We need a pair of support rails for the heavy battery packs that go with our rack UPS units. The rails sit in a 19-inch four-post rack, take up 2U, and suit whatever depth the rack has. Our customers' racks measure 650 to 750 mm between the inner faces of the front and rear posts. The posts have the standard 9.5 mm square holes, in columns 465.1 mm apart with 450 mm clear between posts. One technician should be able to fit the rails with a screwdriver, and nothing may come apart in their hands.

The packs weigh up to 90 kg and are 432 to 440 mm wide, up to 85 mm high and up to 550 mm deep, with the weight evenly spread. Two people lift a pack in from the front, and its own ears hold it there. Even when it sits hard against one side, I want at least 10 mm of support under each edge. Half as much weight again mustn't bend anything for good, nor should a 200 N sideways shove on a loaded pack, even if one rail takes it all. People stack these packs, so another set has to fit directly above with no empty unit between. It all lives indoors in server rooms, and the rails must be electrically bonded to the rack.

Plan on 3,000 kits a year. This is a cheap accessory and cost matters a lot. Keep the two rails under 5 kg together, without screws. A sheet-metal job shop will make them on its general tooling, and there's no money for dedicated dies.

**Design reasoning**

**1. What the rails have to carry**

- A 90 kg pack weighs 883 N, or 441 N a rail. I design for 100 kg and a 250 N shove to keep some margin.
- The worst case for bending is the longest setting. With the centre of a 550 mm pack 275 mm behind the front post and a 765 mm span, the rear post takes 441 × 275 / 765 = 159 N and the front post 282 N.
- These forces are small for steel. The awkward loads are the twist, because the pack stands beside the rail's web, and the sideways shove, which bends the rail about its weak axis.

**2. A rail that changes length only at installation**

Fixed rails would be simplest, but each rack depth between 650 and 750 mm would need its own length. Ball slides would also let the pack travel, which nobody asked for, and would have to pass the front posts in the 5 mm beside a 440 mm pack.

Two flat members joined by slots and clamp screws are a real alternative. But the pack leaves only about 1.5 mm beside each web, less than an ordinary M5 screw head, so the joint would need flush studs as well as more tightening.

I choose two folded members, one sliding inside the other. Once both ends are screwed to the rack, the posts hold the length, so no clamp is needed.

**3. Fitting the pack and the next set into 2U**

- The webs stand 443.1 mm apart, which leaves 3.1 mm in all around a 440 mm pack. All guides and flanges turn outward, away from it.
- The ledges reach 23 mm inward. A 432 mm pack pushed to one side leaves an 11.1 mm gap at the other, so 11.9 mm of ledge remains under it.
- The ledge's underside sits 0.2 mm above the unit line, and its top 2.7 mm above. That gives 86.4 mm up to the next set's ledge.
- Under a full pack the ledge may sag by 0.5 mm, to 0.3 mm below the unit line. Whether it stays within the 0.4 mm down to a panel below isn't shown: the guides' play alone lets the main member's rear end drop 0.4 mm, and more if the members tilt in them, so the sag has to be worked out with it. A ledge that started 0.3 mm below the line would sag to 0.8 mm and touch that panel.
- The guides of stacked rails clear each other by 0.9 mm.

**4. One lower edge with two jobs**

The main member is 612 mm long. Its top edge is rolled outward and down into a guide, from 16 mm behind the front face to the rear end. The lower edge is the ledge for 476 mm, then turns the other way to form a 102 mm lower guide. The ledge ends 492 mm behind the front post, well past the pack's centre; the deepest pack overhangs it by 58 mm.

Where the folds change direction, the web is cut by an 18 mm round-ended relief. This is the weak section:

- Under the pack's weight, the moment there is 159 N × 264 mm = 42 N·m. The remaining 64 mm of web alone would see about 24 MPa.
- Under 200 N sideways at mid-span, it is 100 N × 264 mm = 26 N·m. The flat web alone would see about 395 MPa, above the 355 MPa yield. The top guide therefore runs unbroken past this point to stiffen it, and the relief has a large radius to spread the stress.

**5. The sliding joint**

The extension is 254 mm long before its stop, with an open hem 21 mm deep along each edge. The guides wrap these hems with 0.4 mm of play a side, to absorb folding errors.

At full length, 101 mm of overlap remains. The top guide presses down on the extension with 159 × 254 / 101 = 400 N, and the extension's inner end presses into the lower guide with about 240 N.

Two stops come from the sheet itself:

- **Closed, 634 mm:** shoulders on the extension's rear tab meet the ends of the guides.
- **Open, 765 mm:** a tab turned out from the lower hem meets the front of the lower guide's lip, catching 4.1 mm of its height, or 3.7 mm with the play taken up.

**6. Bolting to the posts**

Each flange is 18 mm wide, with M5 threads on the rack's own hole pattern: five in front, four at the rear. A small joggle shifts the rear flange 2.9 mm inward, into line with the front one.

The technician drives screws through the posts into the flanges, with no nuts to hold. Collars drawn 1 mm high make the threads 3.5 mm long. The top guide starts 16 mm back, clear of the tips of M5 × 16 screws.

The pack's weight at the ledge's tip, 34 mm from the holes, twists a rail with 441 × 34 = 15 N·m. If the rear flange took all of it, two screws 44.45 mm apart would see about 340 N each. Even a class 4.8 M5 screw bears about 14.2 × 0.58 × 320 = 2,600 N in shear, so two screws a flange are enough for this if they are set well apart.

**7. Sheet and finish**

All four pieces are 2.5 mm S355 in its cold-forming grade, which has a guaranteed yield and bears these folds. The pair weighs 4.3 kg; 3 mm sheet would bring it to about 5.2 kg, over the limit. At my design loads I estimate up to 300 MPa beside the relief. Sheet of 2 mm would raise that by at least a quarter, to 375 MPa, past yield.

Zinc plating after folding covers the cut edges and keeps the surface conductive. Paint would insulate the joints.

**8. Making the pieces**

At 3,000 of each hand a year, dedicated dies don't pay, and the main member's changing section rules out roll forming.

- **Main members:** turret-punch the outline, draw and tap the collars, and brush the edges. Fold flange and ledge on the press brake, then close the guides over a gauge bar. The guide lip reaches about 15 mm past its bend line, so it bridges a 25 mm die. Plate last.
- **Extensions:** use the same turret and brake. The joggle's bends are 12 mm apart at a shallow 14° to suit the tooling. The hems stop 30 mm short of the rear face, with round reliefs where they end.
- **Bought and packed with the rails:** eight M5 countersunk screws, 16 mm long at most, eight washers that centre them in the square holes, and the printed fitting instructions.

**9. Order of assembly**

1. Punch, tap, deburr, fold and plate all four members.
2. Feed each extension into its main member from the rear.
3. Close the rail, turn out the stop tab and slide it from stop to stop to check for binding.
4. At the rack, screw the front flange to its post, draw out the extension and screw the rear flange at the same height.
5. Lift in the pack, push it home and fix its ears.

**10. Check against the brief**

| Target | Verdict |
|---|---|
| Racks 650 to 750 mm deep | Met: 634 to 765 mm |
| Packs 432 to 440 mm wide | Met: 443.1 mm between webs |
| 10 mm under each edge | Met at rest along the ledges: 11.9 mm; the last 58 mm of a 550 mm pack overhangs them |
| 85 mm pack with a set directly above | Met: 1.4 mm spare before sag; about 0.5 mm of sag estimated |
| 90 kg, and half as much again | To be tested: about 240 MPa estimated at 200 kg |
| 200 N shove on one rail | To be tested: up to 300 MPa estimated at 250 N at mid-span with 100 kg aboard; open for a shove at the relief |
| Rail stays together | To be tested: the stop tab catches at least 3.7 mm of the guide's lip |
| Fitted by one person with a screwdriver | To be tested |
| Under 5 kg | Met: 4.3 kg |
| Bonded to the rack | To be tested, through the plated faces and screws |
| Low cost | Not costed: needs a job shop's quote for 3,000 kits a year; no dedicated dies |

Weak spots, which stay open:

- A 250 N shove concentrated at one spot on the lower edge may just pass yield at the relief. A stiff pack standing on both ledges should not bear like that. But 200 N at the relief gives 35 N·m, a third more than at mid-span; the stress has to be worked out with a full pack aboard, and the web stiffened there if it yields.
- A shove bows the rail, by an estimated 3.7 mm at 250 N, and briefly reduces the support under a narrow pack to about 8 mm. The ledges must grow by 2 mm, unless the buyer needs the 10 mm only at rest.
- A loaded ledge clears other equipment below that fills its full panel height by only 0.4 − 0.3 = 0.1 mm, if the sag, with the guides' play included, is no more than estimated. The ledge's height also lifts the pack's ears, by 0.5 mm more than a ledge sunk 0.3 mm below the unit line would, and they must still meet their holes.
- Nothing catches a pack as it leaves the front of the ledges, so removal needs both people. The fitting instructions, packed with the rails, have them take its weight before a third of its depth is out, since it tips at just under half. The rails need a catch, unless the buyer finds the instructions sufficient.
- Turning out the stop after plating may crack the zinc at that bend; if the first pieces show it, the bend needs a coat of zinc-rich paint.

Open point:

- Ledge height: no release until the pack's ears are checked against it and its sag is measured under a full load.

design.py (build123d, millimetres) builds the pieces and their assembly, and ends with product, the parts list, where each made piece names the folder of its shop programs. Its other words: bodies: what moves as one, the first standing still; joints: a tree, each at 0 in the pose drawn; stops: copies that meet at the end of a range; order: each copy with the way it comes from, and how far; show: about six seconds of the product at work; stands: false if it is held, hung or bolted down; mounted: what a wall, door or bench holds; set: formed after fitting; part_of: the larger machine; carries: the load of its use; yearly: how many are made in a year; spec: the ratings, loads, sizes and flows of such a product.

FILE: design.py
"""Telescoping ledge rails that carry a UPS battery pack in a 19-inch rack.

x runs along the rails toward the rack's front. The right rail is modelled, with +y outward, toward its post.
"""
from math import radians, sqrt, tan

from build123d import *


# Sheet
T = 2.5  # set by the rated load with 250 N sideways
R = 2  # inside radius of flanges, ledge, joggle and hems
BEND = R + T
CORNER = 3
RELIEF = 8  # round-ended notch where the ledge or a hem ends
PLAY = 0.4  # all round the extension in its guides

# Flanges to EIA-310, 2U: in the rack the hole columns are 465.1 apart and the webs 443.1, for packs 432 to 442 wide
U = 44.45
LIFT = 0.2  # the ledge starts this far above the unit line, so that its sag stays clear of a panel below; it leaves 86.2 of the 2U, for packs 85 high
MID = U - LIFT
FLANGE_W = 18
HOLE_Y = 11
REAR_HOLES = (-22.225, -6.35, 6.35, 22.225)  # from the middle of the 2U
FRONT_HOLES = (*REAR_HOLES, 38.1)
THREAD = 5  # M5, for countersunk screws in washers that centre them in the posts' square holes
COLLAR_H = 1  # drawn from the hole's own metal and roll-tapped

# Main rail
MAIN_L = 612
HEIGHT = 88  # over the guides, centred on the 2U
SETBACK = 16  # ledge and top guide start this far behind the front face, clear of the tip of an M5 x 16
FLANGE_BOTTOM, FLANGE_TOP = 13, MID + HEIGHT / 2
LEDGE_W = 23
TOP_RELIEF = 4  # notch where the top guide ends
LOWER_GUIDE_L = 102
ARCH = 18  # relief between ledge and lower guide: it takes a little off the ledge's end to spread the bending under a side load
LEDGE_END = MAIN_L - LOWER_GUIDE_L - ARCH
GUIDE_R = BEND + PLAY
GUIDE_DEPTH = 13  # the lip is long enough to lie on the brake's die
GUIDE_Z = HEIGHT / 2 - GUIDE_R - T  # where guides and hems leave their webs, from the middle

# Extension
EXT_L = 254
EXT_Y = T + PLAY  # its web lies this far outside the main web
HEM_DEPTH = 21
TAB_H, TAB_L = 83, 22
HEM_X = TAB_L + RELIEF  # the hems start this far from the rear face
JOGGLE_X = 9  # the joggle brings the rear flange into line with the front one
JOGGLE_ANGLE = 14  # shallow enough for the brake
JOGGLE_END = JOGGLE_X + EXT_Y / tan(radians(JOGGLE_ANGLE))
STOP_W, STOP_H = 8, 15  # pull-out stop: the lower hem's end is turned outward after fitting and meets the lower guide's lip
STOP_Y, STOP_Z = EXT_Y + T + 2 * R, HEM_DEPTH - BEND - GUIDE_Z - STOP_H

# Rack depth over the flange faces, as it stands
DEPTH = 732
DEPTH_MIN = MAIN_L + TAB_L
DEPTH_MAX = MAIN_L - LOWER_GUIDE_L + EXT_L + sqrt(R**2 - (R - PLAY)**2)  # 765, which leaves 101 of overlap
SPACING = 225
RATED_KG = 100  # for the pair
SIDE_N = 250  # a shove on the pack, which one rail may have to take alone


def hem(radius, depth, length):
    """An edge folded outward and down. Its root runs along +x from the origin."""
    with BuildPart() as fold:
        with BuildSketch(Plane.YZ):
            with Locations((radius + T, 0)):
                Circle(radius + T)
                Circle(radius, mode=Mode.SUBTRACT)
                Rectangle(2 * (radius + T), radius + T, align=(Align.CENTER, Align.MAX), mode=Mode.SUBTRACT)
            with Locations((2 * radius + T, 0)):
                Rectangle(T, depth - radius - T, align=(Align.MIN, Align.MAX))
        extrude(amount=length)
    return fold.part


def flange(width, height, holes=()):
    """A square fold that leaves a web at x = -BEND, its face at x = 0, with tapped collars at the heights given."""
    with BuildPart() as fold:
        with BuildSketch():
            with Locations((-BEND, BEND)):
                Circle(BEND)
                Circle(R, mode=Mode.SUBTRACT)
                Rectangle(BEND, BEND, align=(Align.MIN, Align.MAX), mode=Mode.INTERSECT)
            with Locations((0, BEND)):
                Rectangle(T, width - BEND, align=(Align.MAX, Align.MIN))
        extrude(amount=height)
        fillet(fold.edges().filter_by(Axis.X).group_by(Axis.Y)[-1], CORNER)
        for z in holes:
            with Locations(Plane.YZ * Pos(HOLE_Y, z)):
                Cylinder((THREAD + T) / 2, T + COLLAR_H, align=(Align.CENTER, Align.CENTER, Align.MAX))
                Hole(THREAD / 2, T + COLLAR_H)
    return fold.part


def make_right_main():
    """Origin: on the floor, under the front face and the web's inner face."""
    top, bottom, tab_x = MID + GUIDE_Z, MID - GUIDE_Z, TOP_RELIEF - SETBACK
    with BuildPart() as main:
        with BuildSketch(Plane.XZ) as web:
            Polygon((-BEND, FLANGE_BOTTOM), (-BEND, FLANGE_TOP), (tab_x, FLANGE_TOP), (tab_x, top),
                    (-MAIN_L, top), (-MAIN_L, bottom), (-LEDGE_END, bottom), (-LEDGE_END, BEND),
                    (-SETBACK, BEND), (-SETBACK, FLANGE_BOTTOM), align=None)
            fillet(web.vertices().sort_by_distance((-SETBACK, FLANGE_BOTTOM))[0], RELIEF / 2)
            with Locations((tab_x - TOP_RELIEF / 2, top)):
                Circle(TOP_RELIEF / 2, mode=Mode.SUBTRACT)
            with Locations((-LEDGE_END - ARCH / 2, bottom)):
                Circle(ARCH / 2, mode=Mode.SUBTRACT)
        extrude(amount=-T)
        with Locations((-MAIN_L, 0, top)):  # top guide
            add(hem(GUIDE_R, GUIDE_DEPTH, MAIN_L - SETBACK))
        with Locations(Pos(LOWER_GUIDE_L - MAIN_L, 0, bottom) * Rot(Y=180)):  # lower guide
            add(hem(GUIDE_R, GUIDE_DEPTH, LOWER_GUIDE_L))
        with Locations(Plane((-SETBACK, T, 0), x_dir=(0, 0, -1), z_dir=(-1, 0, 0))):  # ledge
            add(flange(LEDGE_W + T, LEDGE_END - SETBACK))
        with Locations((0, 0, FLANGE_BOTTOM)):  # front flange
            add(flange(FLANGE_W, FLANGE_TOP - FLANGE_BOTTOM, [MID + z - FLANGE_BOTTOM for z in FRONT_HOLES]))
    return main.part


def make_left_main():
    return mirror(make_right_main(), Plane.XZ)


def extension_channel():
    """An extension without its stop. Origin: at half height on the rear face, in line with the main web's inner face."""
    with BuildPart() as channel:
        with BuildSketch():  # web with its joggle, from above
            with BuildLine():
                FilletPolyline((BEND, T / 2), (JOGGLE_X, T / 2), (JOGGLE_END, EXT_Y + T / 2), (EXT_L, EXT_Y + T / 2), radius=R + T / 2)
            trace(line_width=T)
        extrude(amount=TAB_H / 2, both=True)
        with BuildSketch(Plane.XZ):  # its outline, from the side
            Polygon((BEND, 0), (EXT_L, 0), (EXT_L, GUIDE_Z), (TAB_L, GUIDE_Z), (TAB_L, TAB_H / 2), (BEND, TAB_H / 2), align=None)
            with Locations((HEM_X - RELIEF / 2, GUIDE_Z)):
                Circle(RELIEF / 2, mode=Mode.SUBTRACT)
            mirror(about=Plane.XZ)
        extrude(amount=-(EXT_Y + T), mode=Mode.INTERSECT)
        with Locations(Pos(HEM_X, EXT_Y, GUIDE_Z), Pos(EXT_L, EXT_Y, -GUIDE_Z) * Rot(Y=180)):
            add(hem(R, HEM_DEPTH, EXT_L - HEM_X))
        with Locations(Pos(Z=TAB_H / 2) * Rot(Y=180)):  # rear flange
            add(flange(FLANGE_W, TAB_H, [TAB_H / 2 + z for z in REAR_HOLES]))
    return channel.part


def make_right_extension():
    with BuildPart() as extension:
        add(extension_channel())
        with Locations((EXT_L + BEND, STOP_Y, STOP_Z)):  # pull-out stop
            add(flange(STOP_W, STOP_H))
    return extension.part


def make_left_extension():
    return mirror(make_right_extension(), Plane.XZ)


if __name__ == "__main__":
    assembly = Compound(children=[
        Location((0, 0, 0)) * make_left_main(),  # Left main rail-1
        Location((0, SPACING, 0)) * make_right_main(),  # Right main rail-1
        Location((-DEPTH, 0, MID)) * make_left_extension(),  # Left rail extension-1
        Location((-DEPTH, SPACING, MID)) * make_right_extension(),  # Right rail extension-1
    ])

# S355 in its cold-forming quality (S355MC), which bears these folds and collars. The bright zinc bonds the rails to the rack through their screws.
STEEL = {"material": "structural steel S355", "finish": "zinc steel"}
RAILS = [("left", "Left main rail-1", "Left rail extension-1", 0), ("right", "Right main rail-1", "Right rail extension-1", SPACING)]
MAINS = [main for _, main, _, _ in RAILS]
EXTENSIONS = [ext for _, _, ext, _ in RAILS]
SHUT, OPEN = DEPTH_MIN - DEPTH, DEPTH_MAX - DEPTH
product = {
    "name": "19-inch UPS rack rail kit",
    "yearly": 3000,
    "pieces": {
        "Left main rail": {"folder": "left_main", **STEEL},
        "Right main rail": {"folder": "right_main", **STEEL},
        "Left rail extension": {"folder": "left_extension", "set": True, **STEEL},
        "Right rail extension": {"folder": "right_extension", "set": True, **STEEL},
    },
    # The two main rails are separate pieces; only the rack makes them one body
    "bodies": {"mains": MAINS, **{f"{side} extension": [ext] for side, _, ext, _ in RAILS}},
    # Between the two stops, the rack's posts hold the length
    "joints": [{"name": f"{side} depth", "type": "slide", "on": "mains", "moves": f"{side} extension",
                "at": [-MAIN_L, y, MID], "axis": [-1, 0, 0], "range": [SHUT, OPEN]} for side, _, _, y in RAILS],
    "stops": [{"joint": f"{side} depth", "at": end, "between": [ext, main]} for side, main, ext, _ in RAILS for end in (SHUT, OPEN)],
    "order": [{"put": MAINS}, *[{"put": [ext], "from": [-1, 0, 0], "travel": EXT_L} for ext in EXTENSIONS]],
    "show": [{"move": {"left depth": SHUT, "right depth": SHUT}, "seconds": 1.5},
             {"move": {"left depth": OPEN}, "seconds": 1.5},
             {"move": {"right depth": OPEN}, "seconds": 1.5},
             {"move": {"left depth": 0, "right depth": 0}, "seconds": 1.5}],
    "stands": False,
    "mounted": MAINS + EXTENSIONS,  # by the front and the rear flanges
    "part_of": "19-inch four-post rack",
    "carries": [{"on": MAINS, "newtons": RATED_KG * 9.81}],  # on the ledges
    "spec": {"mates": [[copy, "rack 19 rail"] for copy in MAINS + EXTENSIONS],
             "size": [DEPTH, None, FLANGE_TOP], "rated_kg": RATED_KG,
             "loads": [{"on": main, "newtons": SIDE_N, "way": [0, way, 0], "at": [-DEPTH / 2, y, MID]} for (_, main, _, y), way in zip(RAILS, (-1, 1))],
             "grams": 4300},  # the bare pair
}
